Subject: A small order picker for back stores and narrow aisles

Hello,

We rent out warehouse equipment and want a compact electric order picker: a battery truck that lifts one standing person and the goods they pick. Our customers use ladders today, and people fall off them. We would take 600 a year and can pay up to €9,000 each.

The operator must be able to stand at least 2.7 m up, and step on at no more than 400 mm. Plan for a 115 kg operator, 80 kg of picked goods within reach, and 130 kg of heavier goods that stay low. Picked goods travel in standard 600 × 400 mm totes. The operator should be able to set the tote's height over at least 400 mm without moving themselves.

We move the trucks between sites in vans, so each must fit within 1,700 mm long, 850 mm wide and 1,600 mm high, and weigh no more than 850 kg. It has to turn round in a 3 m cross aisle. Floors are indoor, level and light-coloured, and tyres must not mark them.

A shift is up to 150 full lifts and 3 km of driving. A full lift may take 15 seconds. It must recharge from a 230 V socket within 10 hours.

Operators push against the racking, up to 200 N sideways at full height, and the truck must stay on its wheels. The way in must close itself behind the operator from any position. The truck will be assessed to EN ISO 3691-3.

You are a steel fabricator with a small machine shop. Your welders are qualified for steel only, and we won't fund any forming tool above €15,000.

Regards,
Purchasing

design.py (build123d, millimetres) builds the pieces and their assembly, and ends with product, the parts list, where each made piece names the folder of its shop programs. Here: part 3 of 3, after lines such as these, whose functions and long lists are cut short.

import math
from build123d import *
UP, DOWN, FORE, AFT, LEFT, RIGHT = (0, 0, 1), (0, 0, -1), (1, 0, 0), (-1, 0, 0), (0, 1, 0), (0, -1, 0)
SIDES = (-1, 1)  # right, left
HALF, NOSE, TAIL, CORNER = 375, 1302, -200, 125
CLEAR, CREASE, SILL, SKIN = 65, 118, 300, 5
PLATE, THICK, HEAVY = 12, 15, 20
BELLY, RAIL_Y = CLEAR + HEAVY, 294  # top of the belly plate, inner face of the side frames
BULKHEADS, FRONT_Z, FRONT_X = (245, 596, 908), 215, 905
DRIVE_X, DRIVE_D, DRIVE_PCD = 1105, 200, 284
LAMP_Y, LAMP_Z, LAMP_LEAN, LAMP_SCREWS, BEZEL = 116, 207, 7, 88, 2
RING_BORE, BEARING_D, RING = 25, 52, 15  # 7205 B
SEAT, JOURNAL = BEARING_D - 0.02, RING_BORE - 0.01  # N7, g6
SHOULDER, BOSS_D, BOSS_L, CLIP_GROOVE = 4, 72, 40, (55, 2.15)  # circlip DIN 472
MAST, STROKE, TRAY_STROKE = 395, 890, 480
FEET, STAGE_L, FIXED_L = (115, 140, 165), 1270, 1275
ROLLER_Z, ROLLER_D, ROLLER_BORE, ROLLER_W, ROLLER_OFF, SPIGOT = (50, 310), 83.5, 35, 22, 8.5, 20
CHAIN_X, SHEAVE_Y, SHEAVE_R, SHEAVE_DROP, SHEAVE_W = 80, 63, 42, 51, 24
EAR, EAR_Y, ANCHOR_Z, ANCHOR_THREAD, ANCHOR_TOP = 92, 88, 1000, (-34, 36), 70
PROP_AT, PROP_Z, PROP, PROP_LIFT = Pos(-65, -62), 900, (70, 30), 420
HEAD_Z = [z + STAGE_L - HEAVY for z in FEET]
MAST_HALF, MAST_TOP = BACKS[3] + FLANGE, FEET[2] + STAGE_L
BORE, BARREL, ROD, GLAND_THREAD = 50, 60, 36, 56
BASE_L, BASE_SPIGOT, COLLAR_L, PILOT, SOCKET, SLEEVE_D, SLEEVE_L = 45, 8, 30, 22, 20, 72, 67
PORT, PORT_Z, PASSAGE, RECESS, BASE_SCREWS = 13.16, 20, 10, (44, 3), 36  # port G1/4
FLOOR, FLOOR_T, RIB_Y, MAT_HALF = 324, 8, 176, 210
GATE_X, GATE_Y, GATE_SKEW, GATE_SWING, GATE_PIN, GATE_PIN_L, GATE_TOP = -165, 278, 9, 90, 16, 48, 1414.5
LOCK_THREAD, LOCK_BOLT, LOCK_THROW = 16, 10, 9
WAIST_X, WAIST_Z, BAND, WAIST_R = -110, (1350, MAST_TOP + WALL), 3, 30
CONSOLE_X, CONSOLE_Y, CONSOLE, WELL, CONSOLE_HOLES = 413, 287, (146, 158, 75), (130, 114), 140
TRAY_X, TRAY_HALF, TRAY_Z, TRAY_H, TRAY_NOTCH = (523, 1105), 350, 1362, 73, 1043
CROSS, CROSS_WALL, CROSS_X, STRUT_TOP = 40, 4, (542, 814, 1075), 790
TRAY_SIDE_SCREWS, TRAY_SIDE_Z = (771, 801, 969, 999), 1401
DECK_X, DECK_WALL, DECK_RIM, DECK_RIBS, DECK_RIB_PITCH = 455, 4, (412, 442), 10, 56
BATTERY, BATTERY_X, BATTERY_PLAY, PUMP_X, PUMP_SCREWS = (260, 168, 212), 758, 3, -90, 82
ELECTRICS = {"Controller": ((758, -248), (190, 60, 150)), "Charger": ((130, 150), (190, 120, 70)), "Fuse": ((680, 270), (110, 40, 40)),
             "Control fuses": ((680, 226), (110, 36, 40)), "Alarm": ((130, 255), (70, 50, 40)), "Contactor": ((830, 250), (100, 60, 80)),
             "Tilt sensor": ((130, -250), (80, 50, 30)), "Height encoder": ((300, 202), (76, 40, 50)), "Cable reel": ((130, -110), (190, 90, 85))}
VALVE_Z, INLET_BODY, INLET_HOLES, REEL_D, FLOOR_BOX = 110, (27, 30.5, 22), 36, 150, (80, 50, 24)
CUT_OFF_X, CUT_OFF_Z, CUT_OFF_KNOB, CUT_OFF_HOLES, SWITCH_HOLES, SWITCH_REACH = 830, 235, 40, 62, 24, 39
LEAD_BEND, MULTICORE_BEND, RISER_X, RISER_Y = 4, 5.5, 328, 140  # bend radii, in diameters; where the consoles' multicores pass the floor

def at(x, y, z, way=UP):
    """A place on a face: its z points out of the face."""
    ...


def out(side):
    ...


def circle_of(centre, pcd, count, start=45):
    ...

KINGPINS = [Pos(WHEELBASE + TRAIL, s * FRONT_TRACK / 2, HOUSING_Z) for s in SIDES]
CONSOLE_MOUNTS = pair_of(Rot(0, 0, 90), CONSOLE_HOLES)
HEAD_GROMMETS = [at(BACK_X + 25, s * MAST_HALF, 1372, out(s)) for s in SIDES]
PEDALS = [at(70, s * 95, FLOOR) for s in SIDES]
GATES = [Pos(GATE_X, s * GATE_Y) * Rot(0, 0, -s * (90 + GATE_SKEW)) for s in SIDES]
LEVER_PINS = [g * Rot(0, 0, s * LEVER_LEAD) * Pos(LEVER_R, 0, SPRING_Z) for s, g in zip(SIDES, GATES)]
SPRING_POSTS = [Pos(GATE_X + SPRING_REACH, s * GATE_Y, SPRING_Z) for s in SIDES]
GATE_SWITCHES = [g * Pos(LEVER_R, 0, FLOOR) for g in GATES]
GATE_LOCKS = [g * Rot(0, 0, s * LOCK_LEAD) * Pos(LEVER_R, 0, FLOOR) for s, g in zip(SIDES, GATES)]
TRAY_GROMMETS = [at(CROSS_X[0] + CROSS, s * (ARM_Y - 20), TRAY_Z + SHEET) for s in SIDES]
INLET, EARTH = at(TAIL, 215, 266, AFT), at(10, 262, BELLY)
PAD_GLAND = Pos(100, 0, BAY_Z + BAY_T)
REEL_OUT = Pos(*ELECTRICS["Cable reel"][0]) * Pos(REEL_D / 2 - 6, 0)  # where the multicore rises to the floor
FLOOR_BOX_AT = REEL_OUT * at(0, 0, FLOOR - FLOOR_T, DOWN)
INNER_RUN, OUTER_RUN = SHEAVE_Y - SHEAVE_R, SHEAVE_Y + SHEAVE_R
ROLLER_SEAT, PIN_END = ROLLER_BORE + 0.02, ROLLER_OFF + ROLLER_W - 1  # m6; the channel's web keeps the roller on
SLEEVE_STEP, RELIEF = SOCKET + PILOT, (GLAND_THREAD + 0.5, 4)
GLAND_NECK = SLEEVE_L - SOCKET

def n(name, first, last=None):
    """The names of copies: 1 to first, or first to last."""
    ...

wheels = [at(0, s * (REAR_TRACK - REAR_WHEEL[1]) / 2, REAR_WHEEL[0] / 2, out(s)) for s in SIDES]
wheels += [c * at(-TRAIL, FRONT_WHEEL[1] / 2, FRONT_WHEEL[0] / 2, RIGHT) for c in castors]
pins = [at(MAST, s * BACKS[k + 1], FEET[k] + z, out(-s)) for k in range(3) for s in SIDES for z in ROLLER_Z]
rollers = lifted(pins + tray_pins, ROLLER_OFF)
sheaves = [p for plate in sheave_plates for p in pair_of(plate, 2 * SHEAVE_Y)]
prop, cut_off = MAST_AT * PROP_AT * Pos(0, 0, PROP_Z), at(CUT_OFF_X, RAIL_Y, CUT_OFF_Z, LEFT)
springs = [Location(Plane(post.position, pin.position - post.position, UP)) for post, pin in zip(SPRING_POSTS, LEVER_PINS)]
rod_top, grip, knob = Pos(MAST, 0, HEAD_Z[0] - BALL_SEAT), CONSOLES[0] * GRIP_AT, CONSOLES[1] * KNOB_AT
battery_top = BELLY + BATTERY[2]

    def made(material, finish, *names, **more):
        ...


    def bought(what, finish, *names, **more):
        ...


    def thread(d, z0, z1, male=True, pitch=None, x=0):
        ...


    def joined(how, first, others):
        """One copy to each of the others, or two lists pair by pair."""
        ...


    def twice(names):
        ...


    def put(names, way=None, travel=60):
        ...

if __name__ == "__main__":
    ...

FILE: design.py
    def from_sides(names, travel=60, inward=1):
        """The first half goes on from the right, the second from the left."""
        half = len(names) // 2
        return [put(names[:half], out(-inward), travel), put(names[half:], out(inward), travel)]

    def built(name, steps, way, travel):
        return [{"group": name, "steps": steps}, put("@" + name, way, travel)]

    def hinge(name, on, place, **more):
        return {"name": name, "type": "hinge", "on": on, "moves": name, "at": place.position, "axis": place.z_axis.direction, **more}

    def slide(name, on, moves, x, span, **more):
        return {"name": name, "type": "slide", "on": on, "moves": moves, "at": [x, 0, 800], "axis": UP, "range": span, **more}

    def plunger(name, on, place, span, **more):
        return {**hinge(name, on, place, range=span, **more), "type": "slide"}

    def hub_parts(k, inner=False):
        """What turns with hub k, or what stays with its axle."""
        if inner:
            return [f"Stub axle-{k}", *n("Inner ring", 2 * k - 1, 2 * k), f"Axle washer-{k}", f"Axle bolt with thread lock-{k}"]
        return [*n("Outer ring", 2 * k - 1, 2 * k), f"Bore circlip-{k}"]

    def bearing_steps(k, way, reverse=False):
        return [*(put([f"Outer ring-{j}", f"Inner ring-{j}"], way) for j in [2 * k - 1, 2 * k][::-1 if reverse else 1]), put(f"Bore circlip-{k}", way)]

    def bolt_steps(k, way):
        return [put(f"Axle washer-{k}", way), put(f"Axle bolt with thread lock-{k}", way)]

    def wheel_steps(k, way):
        steps = [put(hubs[k - 1]), {"put": [tyres[k - 1]], "in_place": "poured"}, *bearing_steps(k, way)]
        return [*built(f"wheel {k}", steps, way, 90), *bolt_steps(k, way)]

    def castor_steps(k):
        steps = [put(f"Castor arm-{k}"), put(f"Stub axle-{k + 4}", UP), put(f"Stub axle-{k + 2}", RIGHT),
                 *built(f"swivel {k}", [put(f"Castor housing-{k}"), *bearing_steps(k + 4, DOWN, True)], UP, 60), *bolt_steps(k + 4, UP), *wheel_steps(k + 2, RIGHT)]
        return built(f"castor {k}", steps, DOWN, 260)

    def roller_steps(first):
        """A mast roller's pad is set by a screw from behind, a tray roller's by shims."""
        steps = []
        for j in range(first, first + 4):
            s = 1 if j < first + 2 else -1
            behind = put(f"Pad screw with thread lock-{j}", out(-s), 30) if j <= len(pins) else put(f"Roller shims-{j - len(pins)}", out(s), 30)
            steps += [put([f"Roller race-{j}", f"Roller-{j}"], out(s), 30), behind, put(f"Side pad-{j}", out(s), 30)]
        return steps

    def anchored(k):
        """Each anchor takes its upper nut, goes through the plate and takes its lock nut."""
        steps = [s for j in (k, k + 1) for s in built(f"anchor {j}", [put(f"Chain anchor-{j}"), put(f"Anchor nut-{j}", DOWN)], UP, 60)]
        return [*steps, put(n("Anchor lock nut", k, k + 1), DOWN, 30)]

    def stage_steps(k, foot_name, head_name):
        return [put(foot_name), put(n("Stage channel", 2 * k - 1, 2 * k), UP), put(head_name, UP), *from_sides(n("Roller pin", 4 * k - 3, 4 * k), 20, -1)]

    def sheave_steps(k, way):
        return [*(put([f"Sheave race-{j}", f"Sheave-{j}"], way, 40) for j in (k, k + 1)), put(n("Shaft circlip", k, k + 1), way, 20)]

    def stage_parts(k):
        return [*n("Stage channel", 2 * k - 1, 2 * k), *(c for name in ("Roller pin", "Side pad", "Pad screw with thread lock", "Roller race") for c in n(name, 4 * k - 3, 4 * k)),
                *(c for name in ("Chain anchor", "Anchor nut", "Anchor lock nut") for c in n(name, 2 * k + 1, 2 * k + 2))]

    def sheave_parts(k):
        return [f"Sheave plate-{k}", *(c for name in ("Sheave pin", "Sheave race", "Shaft circlip") for c in n(name, 2 * k - 1, 2 * k))]

    def gate_parts(k):
        return [f"Gate-{k}", f"Gate lever-{k}", f"Gate pin-{k}", f"Gate pin-{k + 2}", f"Spring pin-{k}", f"Spring clip-{k}", f"Tube cap-{k}", f"Gate shims-{k}"]

    def cable(d, finish, *stretches):
        """stretches: a body's name, then points on it."""
        return {"d": d, "finish": finish, "through": [[body, list(p)] for body, *points in stretches for p in points]}

    def eased(points, radius):
        """The run through these corners, each taken on an arc."""
        points, arcs = [Vector(p) for p in points], []
        for a, b, c in zip(points, points[1:], points[2:]):
            into, onward = (b - a).normalized(), (c - b).normalized()
            turn = math.radians(into.get_angle(onward))
            reach, steps = radius * math.tan(turn / 2), math.ceil(radius * turn / 6)
            arcs += Edge.make_tangent_arc(b - into * reach, into, b + onward * reach).positions([k / steps for k in range(steps + 1)])
        return [points[0], *arcs, points[-1]]

    def laid(d, finish, *stretches, bend=LEAD_BEND):
        return cable(d, finish, *((body, *eased(points, bend * d)) for body, *points in stretches))

    def chain(k, s):
        """Leaf chain LH0834: from a stage, over the next one's sheave, down to the third one's foot."""
        x, z = MAST + SIDES[k] * CHAIN_X, HEAD_Z[k] - SHEAVE_DROP
        over = [(x, s * (SHEAVE_Y - SHEAVE_R * math.cos(math.radians(a))), z + SHEAVE_R * math.sin(math.radians(a))) for a in range(0, 181, 30)]
        return cable(12, "blackened steel", (stages[k], (x, s * INNER_RUN, (ANCHOR_Z, FEET[0])[k] + ANCHOR_TOP)), (stages[k + 1], *over), (stages[k + 2], (x, s * OUTER_RUN, FEET[k + 1] + ANCHOR_TOP)))

    def leads(d, apart, *stretches):
        """Plus and minus, side by side; further cores of motors and sensors are left out"""
        return [laid(d, colour, *((body, *(Vector(p) + Vector(apart) * s * 0.6 * d for p in points)) for body, *points in stretches)) for s, colour in zip(SIDES, (RED, WIRE))]

    def top_of(name, x=0, y=0):
        (x0, y0), size = ELECTRICS[name]
        return (x0 + x, y0 + y, BELLY + size[2])

    def wired(d, colour, *points, bend=LEAD_BEND):
        return laid(d, colour, ("chassis", *points), bend=bend)

    def pole(s, end):
        return (BATTERY_X + end * 100, s * BATTERY[1] / 2, battery_top + 10)

    def forward(y, z):
        """Along the side frame, over the bulkheads."""
        return [(225, y, z), (620, y, z)]

    def across(y0, y1):
        """Behind the first bulkhead, under the floor's ribs."""
        return [(226, y, 205) for y in (y0, y1)]

    def over_batteries(x, y0, y1):
        return [(x, y, 325) for y in (y0, y1)]

    def to_console(s):
        """Up through the floor's notch, inside the back cover, and out through the head cover's side."""
        x, _, z = HEAD_GROMMETS[0].position
        return [(RISER_X, s * RISER_Y, box_z), (x, s * RISER_Y, z), (x, s * 255, z), (CONSOLE_X - CONSOLE[0] / 2, s * 275, z)]

    def to_gate(s):
        return [(130, -30, 294), (-120, s * 60, 294), (-120, s * 200, 288)]

    def round_mast(s):
        """From under the floor, along the top foot and inside the collar, to the front of the mast."""
        return [(303, s * 150, 280), (303, s * 155, 195), (325, s * 203, 172), (451, s * 203, 172), (464, s * 175, 174)]

    def under(place, depth):
        return tuple((place * Pos(0, 0, -depth)).position)

    RED, WIRE = "red rubber", "black rubber"
    foot_tips, gate_tips, lock_tips = [under(p, 20) for p in PEDALS], [under(p, 33) for p in GATE_SWITCHES], [under(p, 30) for p in GATE_LOCKS]
    grommet_x, grommet_y, _ = TRAY_GROMMETS[1].position
    tray_edge = TRAY_HALF - 12
    reel_x, reel_y, _ = REEL_OUT.position
    inlet_tip, box_z = INLET.position + (INLET_BODY[2], 0, -8), FLOOR - FLOOR_T - FLOOR_BOX[2] / 2
    box_side, box_front, reel_side = (reel_x, reel_y + FLOOR_BOX[1] / 2, box_z), (reel_x + FLOOR_BOX[0] / 2 - 16, reel_y + 15, box_z), top_of("Cable reel", 0, -45)
    wiring = [  # tied to the side frames and the back cover; the ties are left out
        # Power: battery plus, fuse, disconnect, contactor, controller, battery minus
        wired(10, WIRE, pole(-1, 1), (BATTERY_X + 100, 0, 325), pole(1, 1)),
        wired(10, RED, pole(1, -1), (658, 180, 325), (655, 268, 280), top_of("Fuse", -25)),
        wired(10, RED, top_of("Fuse", 25), (730, 268, 220), (CUT_OFF_X - 40, 268, CUT_OFF_Z)),
        wired(10, RED, (CUT_OFF_X + 15, RAIL_Y - 55, CUT_OFF_Z), (850, 222, 205), top_of("Contactor", 20, -15)),
        wired(10, RED, top_of("Contactor", -20, -15), (808, 215, 215), *over_batteries(808, 205, -236), top_of("Controller", 50, 12)),
        wired(10, WIRE, pole(-1, -1), (658, -180, 325), (690, -230, 290), top_of("Controller", -60, 12)),
        # Between disconnect and contactor, each by its own fuse: the charger, and the controls
        wired(4, RED, top_of("Contactor", 20, 10), (790, 250, 185), (730, 226, 160), top_of("Control fuses", 25)),
        wired(4, RED, top_of("Charger", 50), (205, 200, 200), *forward(240, 228), top_of("Control fuses", -25)),
        wired(4, WIRE, top_of("Charger", 30), (185, 200, 205), *forward(255, 228), *over_batteries(636, 185, 0), pole(-1, -1)),
        wired(7, WIRE, inlet_tip, (-160, 215, 252), (-90, 228, 250), (20, 212, 225), top_of("Charger", -50, 40)),  # three-core mains lead
        wired(3, "green rubber", inlet_tip + (0, 8, 0), (-165, 240, 245), (-140, 272, 200), (-30, 272, 120), (EARTH * Pos(-5, 0, 1)).position),
        # The contactor's coil is fed through the platform's key and emergency stop, so either drops it without the controller
        wired(4, RED, top_of("Control fuses", -10), *forward(226, 242)[::-1], *across(205, -160), (170, -165, 205), reel_side),
        wired(3, RED, reel_side, (175, -168, 200), *across(-165, 240), *forward(270, 242), (760, 235, 190), top_of("Contactor", -25, 5)),
        wired(3, WIRE, top_of("Contactor", -25, 20), (785, 215, 200), *over_batteries(785, 190, -190), top_of("Controller", 28, 12)),
        wired(4, RED, top_of("Control fuses", 10), (700, 210, 280), *over_batteries(710, 185, -190), top_of("Controller", -35, 12)),
        # From the controller: pump motor, lowering valve, alarm, the charger's inhibit contact, crush pad, safety edge, sensors, rear chain switches, traction, steering, lamps
        *(wired(10, colour, top_of("Controller", -70, s * 8 - 12), *forward(s * 6 - 262, 255)[::-1], (-20, s * 20 - 210, 258), (PUMP_X + s * 20, -200, BELLY + 150)) for s, colour in zip(SIDES, (RED, WIRE))),
        *(c for way in ([(20, -170, 240), (-40, -12, 250), (-140, -12, 250), (PUMP_X - 70, 0, BELLY + VALVE_Z + 18)], [*across(-215, 200), (190, 235, 190), top_of("Alarm")],
                        [*across(-215, 90), (195, 115, 190), top_of("Charger", 55, -30)],
                        [*across(-215, -40), (130, -10, 245), under(PAD_GLAND, 12)], [top_of("Tilt sensor")], [*across(-215, 200), (235, 215, 228), (275, 215, 225), top_of("Height encoder", 10, 10)])
          for c in leads(3, UP, ("chassis", top_of("Controller", -50, -10), *forward(-240, 228)[::-1], *way))),
        *leads(3, UP, ("chassis", top_of("Controller", -45, -20), (620, -275, 280), (510, -285, 284), (490, -340, 288), (DECK_X - 5, 10 - HALF, SILL - 6))),
        *(c for s in SIDES for c in leads(2.5, LEFT, ("chassis", top_of("Controller", -55, 0), (620, -226, 228), (330, -232, 228), (330, -232, 95), (330, -45, 95), (MAST - 38, s * 3 - 24, 150),
                                                      (MAST - 37, s * 3, 200), (MAST - 37, s * 3, ANCHOR_Z + 10), (MAST - 52, s * 38, ANCHOR_Z + 25), (MAST - CHAIN_X + 13, s * 56, ANCHOR_Z + 30)))),
        *leads(7, LEFT, ("chassis", top_of("Controller", 70, -12), (930, -240, 290), (1070, -90, 290), (DRIVE_X, -60, 262))),
        *leads(4, LEFT, ("chassis", top_of("Controller", 68, 10), (930, -200, 300), (DRIVE_X - 70, -35, 300))),
        *(c for s in SIDES for c in leads(2.5, LEFT, ("chassis", top_of("Controller", 60, 0), (915, -200, 262), (935, s * 175, 262), (NOSE - 130, s * 160, 255), (NOSE - 50, s * 140, 250),
                                                      (NOSE - 32, s * LAMP_Y, 235), (NOSE - 26, s * LAMP_Y, LAMP_Z), (NOSE - 10, s * LAMP_Y, LAMP_Z)))),
        # Oil hose, height wire, and the multicore: to the reel's slip rings, and from its drum straight up to the floor
        cable(13, WIRE, ("chassis", (PUMP_X + 85, 0, BELLY + 45), (230, 0, 110), (MAST - 46, 0, BELLY + PORT_Z))),
        cable(1, "steel", ("chassis", top_of("Height encoder", -5, -8)), ("platform", (295, 194, FEET[2] - THICK))),
        wired(12, WIRE, top_of("Controller", -65, -2), (640, -248, 250), (140, -248, 230), reel_side, bend=MULTICORE_BEND),
        cable(12, WIRE, ("chassis", (reel_x, reel_y, reel_side[2])), ("platform", under(FLOOR_BOX_AT, -FLOOR_BOX[2] - 16))),
        # On the platform: both consoles, foot switches, gate switches and locks, front chain switches, tray pump, tray lamps
        laid(9, WIRE, ("platform", Vector(box_front) - (0, 28, 0), *to_console(-1)), bend=MULTICORE_BEND),
        laid(9, WIRE, ("platform", Vector(box_side) + (12, 0, 0), (reel_x + 12, RISER_Y, box_z), *to_console(1)), bend=MULTICORE_BEND),
        *(c for k, s in enumerate(SIDES) for way in ([(150, s * 40 - 40, 298), foot_tips[k]], [*to_gate(s), gate_tips[k]], [*to_gate(s), (-115, s * 290, 288), lock_tips[k]])
          for c in leads(3, FORE, ("platform", box_side, *way))),
        *(c for s in SIDES for c in leads(2.5, UP, ("platform", box_front, (270, s * 20 - 90, 296), *round_mast(s), (MAST + CHAIN_X + 4, s * (OUTER_RUN + SWITCH_REACH + 14), 190)))),
        *leads(4, UP, ("platform", box_front, (270, -120, 292), *round_mast(-1), (520, -165, 175), (CROSS_X[0], -135, 185), (CROSS_X[0], -110, 190))),
        *(c for s in SIDES for c in leads(3, LEFT, ("platform", (444, s * 222, MAST_TOP - CONSOLE[2]), (456, s * 196, 1337), (496, s * 196, 1337)),  # coiled from here to the tray
                                          ("tray", (540, s * grommet_y, 1300), *((grommet_x, s * grommet_y, z) for z in (1310, 1376)), (555, s * 215, 1372),
                                           *((x, s * (tray_edge - 8), 1372) for x in (545, 700)), (TRAY_SIDE_SCREWS[0], s * tray_edge, TRAY_SIDE_Z - 11)))),
        *(c for s in SIDES for c in leads(3, UP, ("tray", (816, s * tray_edge, TRAY_SIDE_Z), (954, s * tray_edge, TRAY_SIDE_Z)))),
    ]
    hubs, tyres = n("Rear hub", 2) + n("Front hub", 2), n("Rear tyre", 2) + n("Front tyre", 2)
    wheel_names, castor_names = ["right rear wheel", "left rear wheel", "right front wheel", "left front wheel"], ["right castor", "left castor"]
    gate_names, stages = ["right gate", "left gate"], ["chassis", "second stage", "third stage", "platform"]
    roller_on = [body for body in stages[1:] + ["tray"] for _ in range(4)]
    GREY, YELLOW, S235, S355, ZINC, BLACK = "#70747e paint", "#ffc400 plastic", "mild steel S235", "structural steel S355", "zinc steel", "black plastic"
    DRIVE = "sprung steered drive wheel 200 x 70, 24 V 0.5 kW, with spring brake and steering motor"
    STRUT = "electro-hydraulic cylinder 25/16 x 480, 24 V 0.3 kW, with holding valve"
    GAS_SPRING = "gas spring 15/6, 50 N, stroke 40, 175 between 8 mm eyes, damped as it extends"
    LOCK = "solenoid bolt 24 V 5 W, M16 x 1.5, throw 9; shot once the floor is above 510 mm"
    DISCONNECT = "emergency battery disconnect 24 V 250 A, push to break"
    THROTTLE = "control handle 24 V with twist throttle, hand sensor, and rockers for lift and tray"
    STEERING = "control panel 24 V with steering knob, hand sensor, key and emergency stop"

    product = {
        "name": "Electric order picker",
        "yearly": 600,
        "pieces": {  # the screws of castors, drive, pump, ram, hoops, waist rail and tray carriage go in with thread lock
            **made(S235, GREY, "Belly plate", "Battery frame", "Side frame", "Bulkhead", "Skin stay", "Front plate", "Right skin", "Left skin", "Nose", "Tail", "Tail door", "Collar", "Lid",
                   "Mast tie", "Front strip", "Back strip", "Shroud", "Cowl hook", "Back cover", "Head cover", "Floor rib", "Cover post", "Hoop plug", "Gate lever", "Brace strip",
                   "Waist band", "Waist top", "Waist arm", "Waist beam", "Hatch", "Right arm", "Left arm", "Cross tube", "Roller flange", "Tray"),
            **made(S355, GREY, "Fixed channel", "Stage channel", "Anchor plate", "Prop shelf", "Second foot", "Third foot", "Top foot", "Second head", "Third head", "Top head", "Sheave plate",
                   "Stage brace", "Castor arm", "Floor", "Hoop", "Gate", "Spring pin"),
            **made(S235, "black paint", "Bay cover", "Battery clamp"),
            **made(S235, "#f5a800 paint", "Bezel"),
            **made(S355, "#c0281e paint", "Prop"),
            **made("phosphor bronze", "bronze", "Side pad"),
            **made(S355, "black paint", "Ram base", "Ram barrel", "Castor housing"),
            **made(S355, "black paint", "Ram sleeve", threads=[thread(GLAND_THREAD, SLEEVE_STEP + RELIEF[1], SLEEVE_L, False, 2)]),
            **made("cast iron", "blackened steel", "Gland", threads=[thread(GLAND_THREAD, PILOT + 2, GLAND_NECK - 4, pitch=2)]),
            **made(S355, "steel", "Stub axle", "Roller pin", "Sheave pin", "Gate pin"),
            **made("cast iron", "black paint", "Rear hub", "Front hub"),
            **made("cast iron", "cast iron", "Rod collar"),
            **made("steel C45", "chrome", "Ram rod"),
            **made("rubber", "#f0a010 rubber", "Rear tyre", "Front tyre"),
            **made("rubber", "#4a4c4e rubber", "Mat"),
            **made("ABS", YELLOW, "Deck", "Right cover", "Left cover"),
            **made("ABS", "#70747e plastic", "Cowl"),
            **bought("ISO7380 M6x12", "blackened steel", "Panel screw", "Unit screw", "Cover screw", "Door screw"),
            **bought("ISO7380 M6x12", ZINC, "Earth screw"),
            **bought("ISO7380 M3x8", ZINC, "Inlet screw"),
            **bought("ISO4762 M5x10", ZINC, "Bleed screw"),
            **bought("ISO7380 M6x20", ZINC, "Disconnect screw"),
            **bought("ISO7380 M6x16", "blackened steel", "Bay screw", "Cowl screw"),
            **bought("ISO7380 M5x8", "blackened steel", "Hatch screw"),
            **bought("ISO7380 M5x12", ZINC, "Side screw"),
            **bought("ISO7380 M4x12", ZINC, "Lamp screw", "Switch screw"),
            **bought("ISO7380 M8x16", ZINC, "Tray screw"),
            **bought("ISO10642 M6x16", ZINC, "Plate screw"),
            **bought("ISO10642 M6x30", "blackened steel", "Flange screw"),
            **bought("ISO10642 M8x35", ZINC, "Ram screw"),
            **bought("ISO10642 M10x35", ZINC, "Pump bolt"),
            **bought("ISO10642 M12x50", "blackened steel", "Rod screw with thread lock"),
            **bought("ISO4762 M6x25", ZINC, "Housing screw"),
            **bought("ISO4762 M10x25", ZINC, "Drive bolt", "Hoop bolt", "Cylinder bolt"),
            **bought("ISO4762 M12x25", "blackened steel", "Pin screw"),
            **bought("ISO4017 M12x25", ZINC, "Axle bolt with thread lock"),
            **bought("ROD M8x250", ZINC, "Battery rod with thread lock"),
            **bought("ISO7040 M8", ZINC, "Battery nut"),
            **bought("ISO4032 M12", ZINC, "Anchor nut"),
            **bought("ISO7040 M12", ZINC, "Anchor lock nut", "Prop nut"),
            **bought("ISO4017 M12x45", ZINC, "Prop bolt"),
            **bought("DIN137 M12", ZINC, "Prop washer"),
            **bought("DIN6799 6", "blackened steel", "Spring clip"),
            **bought("ISO4026 M12x20", "blackened steel", "Pad screw with thread lock"),
            **bought("shoulder screw ISO 7379 16 x 40, M12", "blackened steel", "Shoulder screw with thread lock", material="alloy steel 42CrMo4", threads=[thread(12, -40, -58)]),

            **bought("spherical washer set DIN 6319 C 17 and G 19, hardened", "steel", "Ball washer", "Ball seat", material="case-hardening steel 16MnCr5"),
            **bought("rubber buffer ring 16 x 28 x 10", "black rubber", "Rod buffer", material="rubber NBR"),
            **bought("self-adhesive sponge rubber strip 8 x 5, squeezed to 3", "black rubber", "Battery liner", material="rubber EPDM"),
            **bought("heavy washer DIN 7349 13 x 30 x 6", "blackened steel", "Pin washer", material="steel"),
            **bought("washer ISO 7093 6.4 x 18 x 1.6", ZINC, "Panel washer", material="steel"),
            **bought("EPDM washer 6.4 x 16 x 2.5", "black rubber", "Cowl pad", material="rubber EPDM"),
            **bought("heavy washer 13 x 32 x 4", ZINC, "Axle washer", material="steel"),
            **bought("shim rings DIN 988 18 x 25, a pack of 1.3 mm, chosen to set the side play", "steel", "Roller shims", material="steel"),
            **bought("shim rings DIN 988 16 x 22, a pack of 3 mm, chosen to set the end play", "steel", "Gate shims", material="steel"),
            **bought("sealing washer DIN 7603 5 x 9 x 1", "copper", "Bleed washer", material="copper"),
            **bought("toothed ring terminal M6", "brass", "Earth tag", material="brass C260"),
            **bought("push-in grommet for a 25 mm hole", "black rubber", "Grommet", material="rubber EPDM"),
            **bought("push-mount cable clamp for a 6.5 mm hole", BLACK, "Lead clip", grams=5),
            **bought("sealed angular contact bearing 7205 B, 25 x 52 x 15, paired back to back", "steel", "Inner ring", "Outer ring", material="bearing steel 100Cr6"),
            **bought("circlip DIN 472 52 x 2", "blackened steel", "Bore circlip", material="spring steel", flexible=True),
            **bought("circlip DIN 471 25 x 1.2", "blackened steel", "Shaft circlip", material="spring steel", flexible=True),
            **bought("sealed mast roller bearing 35 x 83.5 x 22, graded in steps of 0.25 to suit the welded track", "steel", "Roller race", "Roller", material="bearing steel 100Cr6"),
            **bought("sealed leaf chain sheave bearing 25 x 72 x 24", "steel", "Sheave race", "Sheave", material="bearing steel 100Cr6"),
            **bought("leaf chain anchor M12 for LH0834", ZINC, "Chain anchor", material="alloy steel 42CrMo4", threads=[thread(12, *ANCHOR_THREAD[::-1])]),
            **bought("ORING 44x3", None, "Gland O-ring", material="rubber NBR"),
            **bought("scarf-cut PTFE back-up ring 45.2 x 50 x 1.4", "white plastic", "Back-up ring", material="PTFE", flexible=True),  # its cut is drawn square
            **bought("NBR rod seal 36 x 44 x 6", "black rubber", "Rod seal", material="rubber NBR"),
            **bought("NBR wiper 36 x 44 x 4", "black rubber", "Wiper", material="rubber NBR"),
            **bought("hose adapter G1/4 with captive seal and hose-burst valve", ZINC, "Port adapter", material="steel", threads=[thread(PORT, 0, -12, pitch=1.337)]),
            **bought("flanged polymer bush 16 x 18 x 7", BLACK, "Gate bush", material="acetal (POM)"),  # sold oversize for an H7 hole and drawn as pressed in
            **bought(DRIVE, "black paint", "Drive mount", material="steel", grams=12000,
                     threads=[{**thread(10, 0, 0, False), "from": p.position, "to": (p * Pos(0, 0, -12)).position} for p in circle_of(Pos(0, 0, FRONT_Z), DRIVE_PCD, 4)]),
            **bought(DRIVE, "black paint", "Drive motor", material="steel", grams=18000),
            **bought(DRIVE, "black paint", "Drive wheel", material="cast iron", grams=5000),
            **bought(DRIVE, "#f0a010 rubber", "Drive tyre", material="rubber"),
            **bought(STRUT, "black paint", "Tray cylinder", material="steel", grams=7000, threads=[thread(10, FEET[2], FEET[2] + 20, False)]),
            **bought(STRUT, "brass", "Cylinder pipe", material="steel"),
            **bought(STRUT, "chrome", "Cylinder rod", material="steel", threads=[thread(10, TRAY_Z - CROSS, TRAY_Z - CROSS - 25, False)]),
            **bought("hydraulic power unit 24 V 2.2 kW, 160 bar, with check, relief and lowering valves, hand release and hand pump", "black paint", "Power unit", material="steel", grams=18000,
                     threads=[thread(10, 0, 20, False, x=s * PUMP_SCREWS / 2) for s in SIDES]),
            **bought("gel battery 12 V 105 Ah", "dark grey plastic", "Battery", grams=30500),
            **bought("traction, steering and pump controller 24 V 150 A", "aluminium", "Controller", grams=2000),
            **bought("on-board battery charger 24 V 15 A, with a contact that inhibits travel and lift while on the mains", "aluminium", "Charger", grams=2500),
            **bought("fuse 150 A in holder", BLACK, "Fuse", grams=200),
            **bought("fuse block, 20 A for the charger and 20 A for controls and platform", BLACK, "Control fuses", grams=150),
            **bought("mains inlet C14 with fuse 4 A and insulating boot", BLACK, "Mains inlet", grams=20),
            **bought("horn and descent alarm 24 V", BLACK, "Alarm", grams=150),
            **bought("pressure-sensitive safety pad 24 V, cut to outline", BLACK, "Crush pad", grams=2500),
            **bought("pressure-sensitive safety edge 24 V, 15 x 22, mitred to the sill", BLACK, "Safety edge", grams=500),
            **bought("slack-chain limit switch 24 V with sprung roller lever, positive opening", BLACK, "Chain switch", grams=80),
            **bought("spring cable reel 3 m, 12 cores, slip rings 24 V 20 A", BLACK, "Cable reel", grams=4000),
            **bought("terminal box, twelve poles, with M20 strain-relief gland", BLACK, "Floor box", grams=120),
            **bought(DISCONNECT, BLACK, "Disconnect", grams=450, threads=[thread(6, 0, -12, False, x=s * CUT_OFF_HOLES / 2) for s in SIDES]),
            **bought(DISCONNECT, "#c0281e plastic", "Disconnect knob", grams=60),
            **bought(GAS_SPRING, "black paint", "Gate spring", material="steel", grams=70),
            **bought(GAS_SPRING, "chrome", "Spring rod", material="steel"),
            **bought(LOCK, "nickel", "Gate lock", material="steel", grams=90, threads=[thread(LOCK_THREAD, -FLOOR_T, 0, pitch=1.5)]),
            **bought(LOCK, "steel", "Lock bolt", material="stainless steel 420"),
            **bought("main contactor 24 V 150 A", BLACK, "Contactor", grams=600),
            **bought("two-axis tilt sensor 24 V", BLACK, "Tilt sensor", grams=150),
            **bought("draw-wire height sensor 3 m, 24 V", BLACK, "Height encoder", grams=500),
            **{name: {"bought": what, "finish": BLACK, "grams": 700, "threads": [{**thread(6, 0, 0, False), "from": under(p, 0), "to": under(p, 12)} for p in CONSOLE_MOUNTS]}
               for name, what in (("Handle", THROTTLE), ("Control panel", STEERING))},
            **bought(THROTTLE, BLACK, "Throttle grip", grams=80),
            **bought(STEERING, BLACK, "Steering knob", grams=80),
            **bought("foot pad 24 V with sprung contact foils, closed for as long as it is stood on", BLACK, "Foot switch", grams=200, threads=[thread(12, 0, -20, pitch=1)]),
            **bought("two-wire inductive sensor M12 24 V, range 4 mm, cable at the side", "nickel", "Gate switch", grams=30, threads=[thread(12, 0, -35, pitch=1)]),
            **bought("sensor lock nut M12 x 1", "nickel", "Switch nut", material="brass C360", threads=[thread(12, 0, 4, False, 1)]),
            **bought("rubber plug for tube 30 x 2", "black rubber", "Tube cap", material="rubber EPDM"),
            **bought("red LED lamp 24 V 2 W", "#c0281e plastic", "Lamp", grams=60),
            **bought("junction box, four poles", BLACK, "Junction box", grams=50, threads=[thread(5, 0, -12, False, x=x) for x in (-15, 15)]),
            **bought("blue LED warning lamp 24 V 2 W", BLACK, "Tray lamp", grams=120, threads=[thread(5, 0, -12, False, x=x) for x in (-15, 15)]),
            **bought("blue LED warning lamp 24 V 2 W", "#1f7fe0 plastic", "Tray lens", grams=15),
        },
        "bodies": {
            "chassis": ["Belly plate-1"],
            "second stage": [*stage_parts(1), *sheave_parts(1), "Second foot-1", "Second head-1", "Stage brace-1", *n("Brace strip", 2), "Ram rod-1", "Rod collar-1", "Rod screw with thread lock-1",
                             "Ball washer-1", "Ball seat-1", "Rod buffer-1", "Shoulder screw with thread lock-1"],
            "third stage": [*stage_parts(2), *sheave_parts(2), "Third foot-1", "Third head-1"],
            "platform": [*stage_parts(3), *n("Plate screw", 5, 12), *n("Panel screw", 5, 8), *n("Panel washer", 5, 8), *n("Unit screw", 19, 20), *n("Switch screw", 5, 8),
                         *(c for name in ("Spring pin", "Spring clip", "Grommet", "Chain switch") for c in n(name, 3, 4)),
                         *(f"{name}-1" for name in ("Top foot", "Top head", "Shroud", "Back cover", "Head cover", "Cowl", "Floor", "Mat", "Right cover", "Left cover", "Waist band", "Waist top",
                                                    "Waist beam", "Handle", "Control panel", "Floor box", "Tray cylinder", "Cylinder pipe", "Cylinder bolt")),
                         *(c for name in ("Front strip", "Back strip", "Cowl hook", "Cowl pad", "Cowl screw", "Lead clip", "Floor rib", "Foot switch", "Gate switch", "Switch nut", "Hoop", "Gate lock", "Waist arm", "Hatch") for c in n(name, 2)),
                         *(c for name in ("Cover post", "Hoop plug", "Hoop bolt", "Gate bush") for c in n(name, 4)), *n("Cover screw", 14), *n("Hatch screw", 8)],
            "tray": ["Right arm-1", "Left arm-1", "Tray-1", "Cylinder rod-1", "Cylinder bolt-2", *(c for name in ("Roller pin", "Roller race", "Side pad") for c in n(name, 13, 16)), *n("Flange screw", 16), *n("Side screw", 8),
                     *n("Cross tube", 3), *n("Grommet", 5, 6), *(c for name in ("Junction box", "Tray lamp", "Tray lens") for c in n(name, 2)),
                     *(c for name in ("Roller flange", "Roller shims", "Pin washer", "Pin screw", "Tray screw") for c in n(name, 4))],
            **{name: gate_parts(k) for k, name in enumerate(gate_names, 1)},
            **{name: [f"Castor arm-{k}", *hub_parts(k + 2, True), *hub_parts(k + 4, True)] for k, name in enumerate(castor_names, 1)},
            **{name: [hubs[k], tyres[k], *hub_parts(k + 1)] for k, name in enumerate(wheel_names)},
            **{f"{name} {part}": [f"{piece}-{k}"] for k, name in enumerate(gate_names, 1) for part, piece in (("spring", "Gate spring"), ("spring rod", "Spring rod"), ("lock", "Lock bolt"))},
            "prop": ["Prop-1"],
            "disconnect": ["Disconnect knob-1"],
            "throttle": ["Throttle grip-1"],
            "steering knob": ["Steering knob-1"],
            "steer": ["Drive motor-1"],
            "drive": ["Drive wheel-1", "Drive tyre-1"],
            **{f"roller {k}": [f"Roller-{k}"] for k in range(1, 17)},
            **{f"sheave {k}": [f"Sheave-{k}"] for k in range(1, 5)},
        },
        "joins": [  # all welds are MIG
            *joined("weld", "Belly plate-1", ["Battery frame-1", "Tail-1", *n("Side frame", 2), *n("Bulkhead", 3), *n("Fixed channel", 2)]),
            *(j for k in (1, 2) for j in joined("weld", f"Side frame-{k}", [*n("Bulkhead", 3), *n("Skin stay", 3 * k - 2, 3 * k), f"Stub axle-{k}", "Front plate-1", "Tail-1"])),
            *joined("weld", "Right skin-1", [*n("Skin stay", 3), "Nose-1", "Tail-1"]),
            *joined("weld", "Left skin-1", [*n("Skin stay", 4, 6), "Nose-1", "Tail-1"]),
            ["Front plate-1", "Nose-1", "weld"], ["Bulkhead-2", "Collar-1", "weld"],
            *(j for k in (1, 2) for j in joined("weld", f"Fixed channel-{k}", [*n("Mast tie", 4), "Anchor plate-1", "Prop shelf-1"])),
            *joined("weld", n("Stage channel", 6), twice(["Second foot-1", "Third foot-1", "Top foot-1"])),
            *joined("weld", n("Stage channel", 6), twice(["Second head-1", "Third head-1", "Top head-1"])),
            *joined("weld", n("Stage channel", 2) + twice(["Stage brace-1"]), 2 * n("Brace strip", 2)),
            *joined("weld", twice(n("Stage channel", 6)), n("Roller pin", 12)),
            *joined("weld", ["Second head-1", "Third head-1"], n("Sheave plate", 2)),
            *joined("weld", twice(n("Sheave plate", 2)), n("Sheave pin", 4)),
            *(j for name in ("Front strip", "Back strip", "Floor rib") for j in joined("weld", n("Stage channel", 5, 6), n(name, 2))),
            *joined("weld", "Floor-1", n("Stage channel", 5, 6) + n("Floor rib", 2) + n("Cover post", 4) + n("Spring pin", 3, 4)),
            *joined("weld", "Shroud-1", n("Cowl hook", 2)),
            *joined("weld", "Ram barrel-1", ["Ram base-1", "Ram sleeve-1"]),
            *joined("weld", 2 * n("Castor arm", 2), n("Stub axle", 3, 6)),
            *joined("weld", twice(n("Hoop", 2)), n("Hoop plug", 4)),
            *(j for k in (1, 2) for j in [*joined("weld", f"Gate lever-{k}", [f"Gate-{k}", f"Gate pin-{k}", f"Spring pin-{k}"]), [f"Gate-{k}", f"Gate pin-{k + 2}", "weld"]]),
            *joined("weld", "Waist top-1", ["Waist band-1", "Waist beam-1", *n("Waist arm", 2)]),
            *(j for name in ("Waist band-1", "Waist beam-1") for j in joined("weld", name, n("Waist arm", 2))),
            *(j for name in ("Right arm-1", "Left arm-1") for j in joined("weld", name, n("Cross tube", 3))),
            *joined("overmould", tyres, hubs),
            *joined("press", twice(hubs + n("Castor housing", 2)), n("Outer ring", 12)),
            *joined("press", n("Roller pin", 16), n("Roller race", 16)),
            *joined("press", twice(["Front plate-1", "Head cover-1", "Tray-1"]), n("Grommet", 6)),
            *joined("press", twice(["Floor-1", "Waist top-1"]), n("Gate bush", 4)),
            *joined("press", n("Gate", 2), n("Tube cap", 2)),
            *joined("snap", "Shroud-1", n("Lead clip", 2)),
            ["Floor-1", "Mat-1", "glue"], ["Battery frame-1", "Battery liner-1", "glue"], ["Bay cover-1", "Crush pad-1", "glue"], *joined("glue", "Safety edge-1", ["Right skin-1", "Left skin-1", "Tail-1"]),
        ],
        "joints": [
            slide("lift", "chassis", "second stage", MAST, [0, STROKE], holds_by="load"),  # oil moves it, and the power unit's check valve holds it
            slide("third", "second stage", "third stage", MAST, [0, STROKE]),
            slide("top", "third stage", "platform", MAST, [0, STROKE]),
            slide("tray", "platform", "tray", CROSS_X[0], [-TRAY_STROKE, 0], holds_by=["Tray cylinder-1", "Cylinder rod-1"]),  # by the unit's holding valve
            *(hinge(name, "platform", g * at(0, 0, FLOOR, (0, 0, s)), range=[0, GATE_SWING]) for s, name, g in zip(SIDES, gate_names, GATES)),
            *(hinge(f"{name} spring", "platform", p) for name, p in zip(gate_names, springs)),
            *(plunger(f"{name} spring rod", f"{name} spring", p * at(0, 0, 0, FORE), [-35, 4]) for name, p in zip(gate_names, springs)),
            *(plunger(f"{name} lock", "platform", p, [0, LOCK_THROW], holds_by=[f"Gate lock-{k}", f"Lock bolt-{k}"]) for k, (name, p) in enumerate(zip(gate_names, GATE_LOCKS), 1)),
            hinge("prop", "chassis", prop, range=[0, 90], after={"lift": PROP_LIFT}, holds_by=["Prop washer-1", "Prop-1"]),
            plunger("disconnect", "chassis", cut_off, [-10, 0], holds_by=["Disconnect-1", "Disconnect knob-1"]),
            hinge("throttle", "platform", grip, range=[-25, 25], holds_by=["Handle-1", "Throttle grip-1"]),
            hinge("steering knob", "platform", knob, range=[-90, 90], holds_by=["Control panel-1", "Steering knob-1"]),
            *(hinge(name, "chassis", k) for name, k in zip(castor_names, KINGPINS)),
            *(hinge(name, on, w) for name, on, w in zip(wheel_names, ["chassis", "chassis", *castor_names], wheels)),
            hinge("steer", "chassis", Pos(DRIVE_X, 0, FRONT_Z), range=[-90, 90], holds_by=["Drive mount-1", "Drive motor-1"]),  # the unit's gear holds it; its spring travel is left out
            hinge("drive", "steer", at(DRIVE_X, 0, DRIVE_D / 2, LEFT)),  # the unit's motor turns it and its spring brake holds it
            *(hinge(f"roller {k}", on, r) for k, (on, r) in enumerate(zip(roller_on, rollers), 1)),
            *(hinge(f"sheave {k}", on, p) for k, (on, p) in enumerate(zip(twice(stages[1:3]), sheaves), 1)),
        ],
        "couples": [
            {"follows": "third", "drive": "lift", "ratio": 1, "cable": True},
            {"follows": "top", "drive": "third", "ratio": 1, "cable": True},
        ],
        "stops": [
            {"joint": "lift", "at": 0, "between": ["Rod collar-1", "Ram base-1"]},
            {"joint": "lift", "at": STROKE, "between": ["Rod collar-1", "Gland-1"]},
            *({"joint": "tray", "at": z, "between": ["Cylinder rod-1", "Tray cylinder-1"]} for z in (0, -TRAY_STROKE)),
            *({"joint": name, "at": a, "between": [f"Spring pin-{k}", "Floor-1"]} for k, name in enumerate(gate_names, 1) for a in (0, GATE_SWING)),
            *({"joint": "prop", "at": a, "between": ["Prop-1", "Fixed channel-1"]} for a in (0, 90)),
        ],
        "loops": [{"between": [f"{name} spring rod", name], "at": pin.position, "axis": UP} for name, pin in zip(gate_names, LEVER_PINS)],
        "rolls": {"along": FORE, "wheels": [*zip(wheel_names, tyres), ["drive", "Drive tyre-1"]], "driven_by": "drive"},
        "cables": [*(chain(k, s) for k in (0, 1) for s in SIDES), *wiring],
        "order": [  # frames are welded and coated before bearings and rubber go on; chains, hose and cables have no step
            put("Belly plate-1"), put("Battery frame-1", UP), *from_sides(n("Side frame", 2)), put(n("Bulkhead", 3), UP, 300), *from_sides(n("Stub axle", 2)), put("Front plate-1", FORE, 260),
            *built("fixed stage", [put("Fixed channel-1"), put([*n("Mast tie", 4), "Anchor plate-1", "Prop shelf-1"], LEFT), put("Fixed channel-2", LEFT)], UP, 300),
            put("Collar-1", UP, 300), *from_sides(n("Skin stay", 6)), put("Tail-1", AFT, 150), put("Nose-1", FORE, 200), *from_sides(["Right skin-1", "Left skin-1"]),
            *wheel_steps(1, RIGHT), *wheel_steps(2, LEFT), *castor_steps(1), *castor_steps(2), put(n("Housing screw", 8), UP),
            put(["Drive mount-1", "Drive motor-1", "Drive wheel-1", "Drive tyre-1"], DOWN, 350), put(n("Drive bolt", 4), UP),
            put(n("Bezel", 2), FORE), put(n("Lamp", 2), FORE), put(n("Lamp screw", 4), FORE), put(n("Grommet", 2), UP), put("Mains inlet-1", AFT), put(n("Inlet screw", 2), AFT),
            put([f"{name}-1" for name in ELECTRICS], UP, 300), put(n("Unit screw", 18), UP), put("Earth tag-1", UP), put("Earth screw-1", UP),
            put(["Disconnect-1", "Disconnect knob-1"], RIGHT, 100), put(n("Disconnect screw", 2), LEFT, 100),
            *built("ram", [put("Ram barrel-1"), put("Ram base-1", DOWN), put("Ram sleeve-1", UP),
                           *built("rod", [put("Ram rod-1"), put("Rod collar-1", DOWN), put("Rod screw with thread lock-1", DOWN)], UP, 1000),
                           *built("gland", [put("Gland-1"), put("Back-up ring-1", DOWN), put("Gland O-ring-1", DOWN), put("Rod seal-1", UP), put("Wiper-1", UP)], UP, 320)], UP, 1300),
            put(n("Ram screw", 2), DOWN), {"put": ["Port adapter-1"], "path": [[-85, 0, 0], [0, 0, 1400]]}, put("Bleed washer-1", AFT, 40), put("Bleed screw-1", AFT, 40),
            put("Prop-1", AFT), put("Prop washer-1", AFT), put("Prop bolt-1", UP, 50), put("Prop nut-1", DOWN), *anchored(1), put(n("Chain switch", 2), UP), put(n("Switch screw", 4), UP),
            put("Power unit-1", AFT, 220), put(n("Pump bolt", 2), DOWN), put("Tail door-1", AFT), put(n("Door screw", 4), AFT),
            put("Battery liner-1", UP), put("Battery-1", UP, 300), put("Battery-2", UP, 300), put(n("Battery rod with thread lock", 2), UP, 250), put("Battery clamp-1", UP), put(n("Battery nut", 2), UP),
            put("Bay cover-1", UP, 160), put(n("Bay screw", 4), UP), put("Crush pad-1", UP), put("Safety edge-1", UP), put("Lid-1", UP, 80), put(n("Plate screw", 4), UP),
            put("Deck-1", UP, 150), put(n("Panel washer", 4), UP), put(n("Panel screw", 4), UP),
            put(["Ball washer-1", "Ball seat-1"], UP),
            *built("second stage", [*stage_steps(1, "Second foot-1", "Second head-1"), put("Sheave plate-1", AFT), put(n("Sheave pin", 2), AFT),
                                    put(n("Brace strip", 2), FORE), put("Stage brace-1", FORE), *roller_steps(1), *anchored(3)], UP, 1300),
            put("Rod buffer-1", UP), put("Shoulder screw with thread lock-1", UP),
            *built("third stage", [*stage_steps(2, "Third foot-1", "Third head-1"), put("Sheave plate-2", FORE), put(n("Sheave pin", 3, 4), FORE), *roller_steps(5), *anchored(5)], UP, 1300),
            *sheave_steps(1, AFT),
            *built("platform", [
                *stage_steps(3, "Top foot-1", "Top head-1"), put(n("Front strip", 2), FORE), put(n("Back strip", 2), AFT), put(n("Floor rib", 2), AFT), put("Floor-1", AFT, 120),
                put(n("Cover post", 4) + n("Spring pin", 3, 4), UP), *roller_steps(9), *anchored(7), put(n("Chain switch", 3, 4), UP), put(n("Switch screw", 5, 8), UP),
                put(["Back cover-1", "Head cover-1"], AFT, 100), *from_sides(n("Cover screw", 5, 14)), *from_sides(n("Grommet", 3, 4)), put(["Floor box-1", *n("Gate lock", 2), *n("Lock bolt", 2)], DOWN), put(n("Unit screw", 19, 20), DOWN),
                put(["Mat-1", *n("Gate bush", 2), *n("Gate switch", 2)], UP), put(n("Switch nut", 2), DOWN, 40), put(n("Foot switch", 2), UP),
                put(["Right cover-1", "Left cover-1"], UP, 150), put(n("Panel washer", 5, 8), UP), put(n("Panel screw", 5, 8), UP),
                *(s for k in (1, 2) for s in built(f"hoop {k}", [put(f"Hoop-{k}"), put(n("Hoop plug", 2 * k - 1, 2 * k), DOWN)], UP, 150)), put(n("Hoop bolt", 4), DOWN),
                *(s for k in (1, 2) for s in built(f"gate {k}", [put(f"Gate lever-{k}"), put([f"Gate pin-{k}", f"Spring pin-{k}"], DOWN), put(f"Gate-{k}", UP), put(f"Gate pin-{k + 2}", UP)], UP, 60)),
                *(put(f"Tube cap-{k}", -g.x_axis.direction, 30) for k, g in enumerate(GATES, 1)), put(n("Gate shims", 2), UP),
                *(put([f"Gate spring-{k}", f"Spring rod-{k}"], DOWN) for k in (1, 2)), *(put(f"Spring clip-{k}", -p.x_axis.direction, 12) for k, p in enumerate(LEVER_PINS + SPRING_POSTS, 1)),
                put(["Tray cylinder-1", "Cylinder pipe-1", "Cylinder rod-1"], FORE), put("Cylinder bolt-1", DOWN)], UP, 1320),
            *sheave_steps(3, FORE), *built("shroud", [put("Shroud-1"), put(n("Cowl hook", 2), FORE)], UP, 1100),
            *from_sides(n("Cover screw", 4)), *from_sides(n("Lead clip", 2)), *from_sides(n("Cowl pad", 2), 20),
            {"put": ["Cowl-1"], "path": [[0, 0, 60], [160, 0, 0]]}, *from_sides(n("Cowl screw", 2), 30),
            *built("carriage", [put("Right arm-1"), put(n("Cross tube", 3), LEFT), put("Left arm-1", LEFT), *from_sides(n("Roller flange", 4), 30, -1), *from_sides(n("Flange screw", 16)),
                                *from_sides(n("Roller pin", 13, 16), 30, -1), *from_sides(n("Pin washer", 4)), *from_sides(n("Pin screw", 4)), *roller_steps(13)], UP, 500),
            put("Cylinder bolt-2", UP),
            *built("waist rail", [put("Waist top-1"), put("Waist band-1", FORE, 700), put(n("Waist arm", 2), DOWN, 100), put("Waist beam-1", DOWN, 100), put(n("Gate bush", 3, 4), DOWN),
                                  *from_sides(n("Hatch", 2)), *from_sides(n("Hatch screw", 8)),
                                  put(["Handle-1", "Throttle grip-1"], DOWN, 100), put(["Control panel-1", "Steering knob-1"], DOWN, 100), put(n("Plate screw", 9, 12), UP)], UP, 120),
            put(n("Plate screw", 5, 8), UP),

            *built("tray", [put("Tray-1"), put(n("Grommet", 5, 6), UP, 20), *from_sides(n("Junction box", 2), 60, -1), *(put([f"Tray lamp-{k}", f"Tray lens-{k}"], out(-s)) for k, s in enumerate(SIDES, 1)), *from_sides(n("Side screw", 8))], UP, 100),
            put(n("Tray screw", 4), UP),
        ],
        "show": [
            {"move": {"right gate": GATE_SWING, "left gate": GATE_SWING}, "seconds": 0.7}, {"move": {"right gate": 0, "left gate": 0}, "seconds": 0.6},
            {"move": {"throttle": 20, "drive": 200, "tray": -TRAY_STROKE}, "seconds": 1.2}, {"move": {"throttle": 0, "right gate lock": LOCK_THROW, "left gate lock": LOCK_THROW}, "seconds": 0.2},
            {"move": {"lift": STROKE}, "seconds": 2}, {"move": {"tray": 0}, "seconds": 0.7}, {"move": {"lift": 0}, "seconds": 1.5},
        ],
        "carries": [{"on": ["Mat-1"], "newtons": 1300}, {"on": ["Tray-1"], "newtons": 900}, {"on": ["Deck-1"], "newtons": 1500}],
        "tolerances": {  # bearing seats
            **{name: {"features": [{"at": [SEAT / 2, 0, SHOULDER + RING], "size": [-0.019, 0.011]}]} for name in ("Rear hub", "Front hub", "Castor housing")},
            **{name: {"features": [{"at": [JOURNAL / 2, 0, RING], "size": [-0.011, 0.003]}]} for name in ("Stub axle", "Sheave pin")},
            "Roller pin": {"features": [{"at": [ROLLER_SEAT / 2, 0, ROLLER_W], "size": [-0.011, 0.005]}]},
        },
        "spec": {"size": [1540, 760, WAIST_Z[1]], "grams": 750000, "volts": 24, "watts": 2200,
                 "work": [{"drive": "lift", "by": "fluid", "out": "top", "travel": STROKE, "rated": 16 * math.pi * ROD ** 2 / 4}],  # stage on stage; the floor rises three times as far
                 "loads": [{"in": "Ram barrel-1", "bar": 160}],
                 "flows": [{"of": "oil", "bar": 160, "in": [MAST - 10, 0, BELLY + PORT_Z], "out": [MAST, (ROD + BORE) / 4, 600]}]},
    }
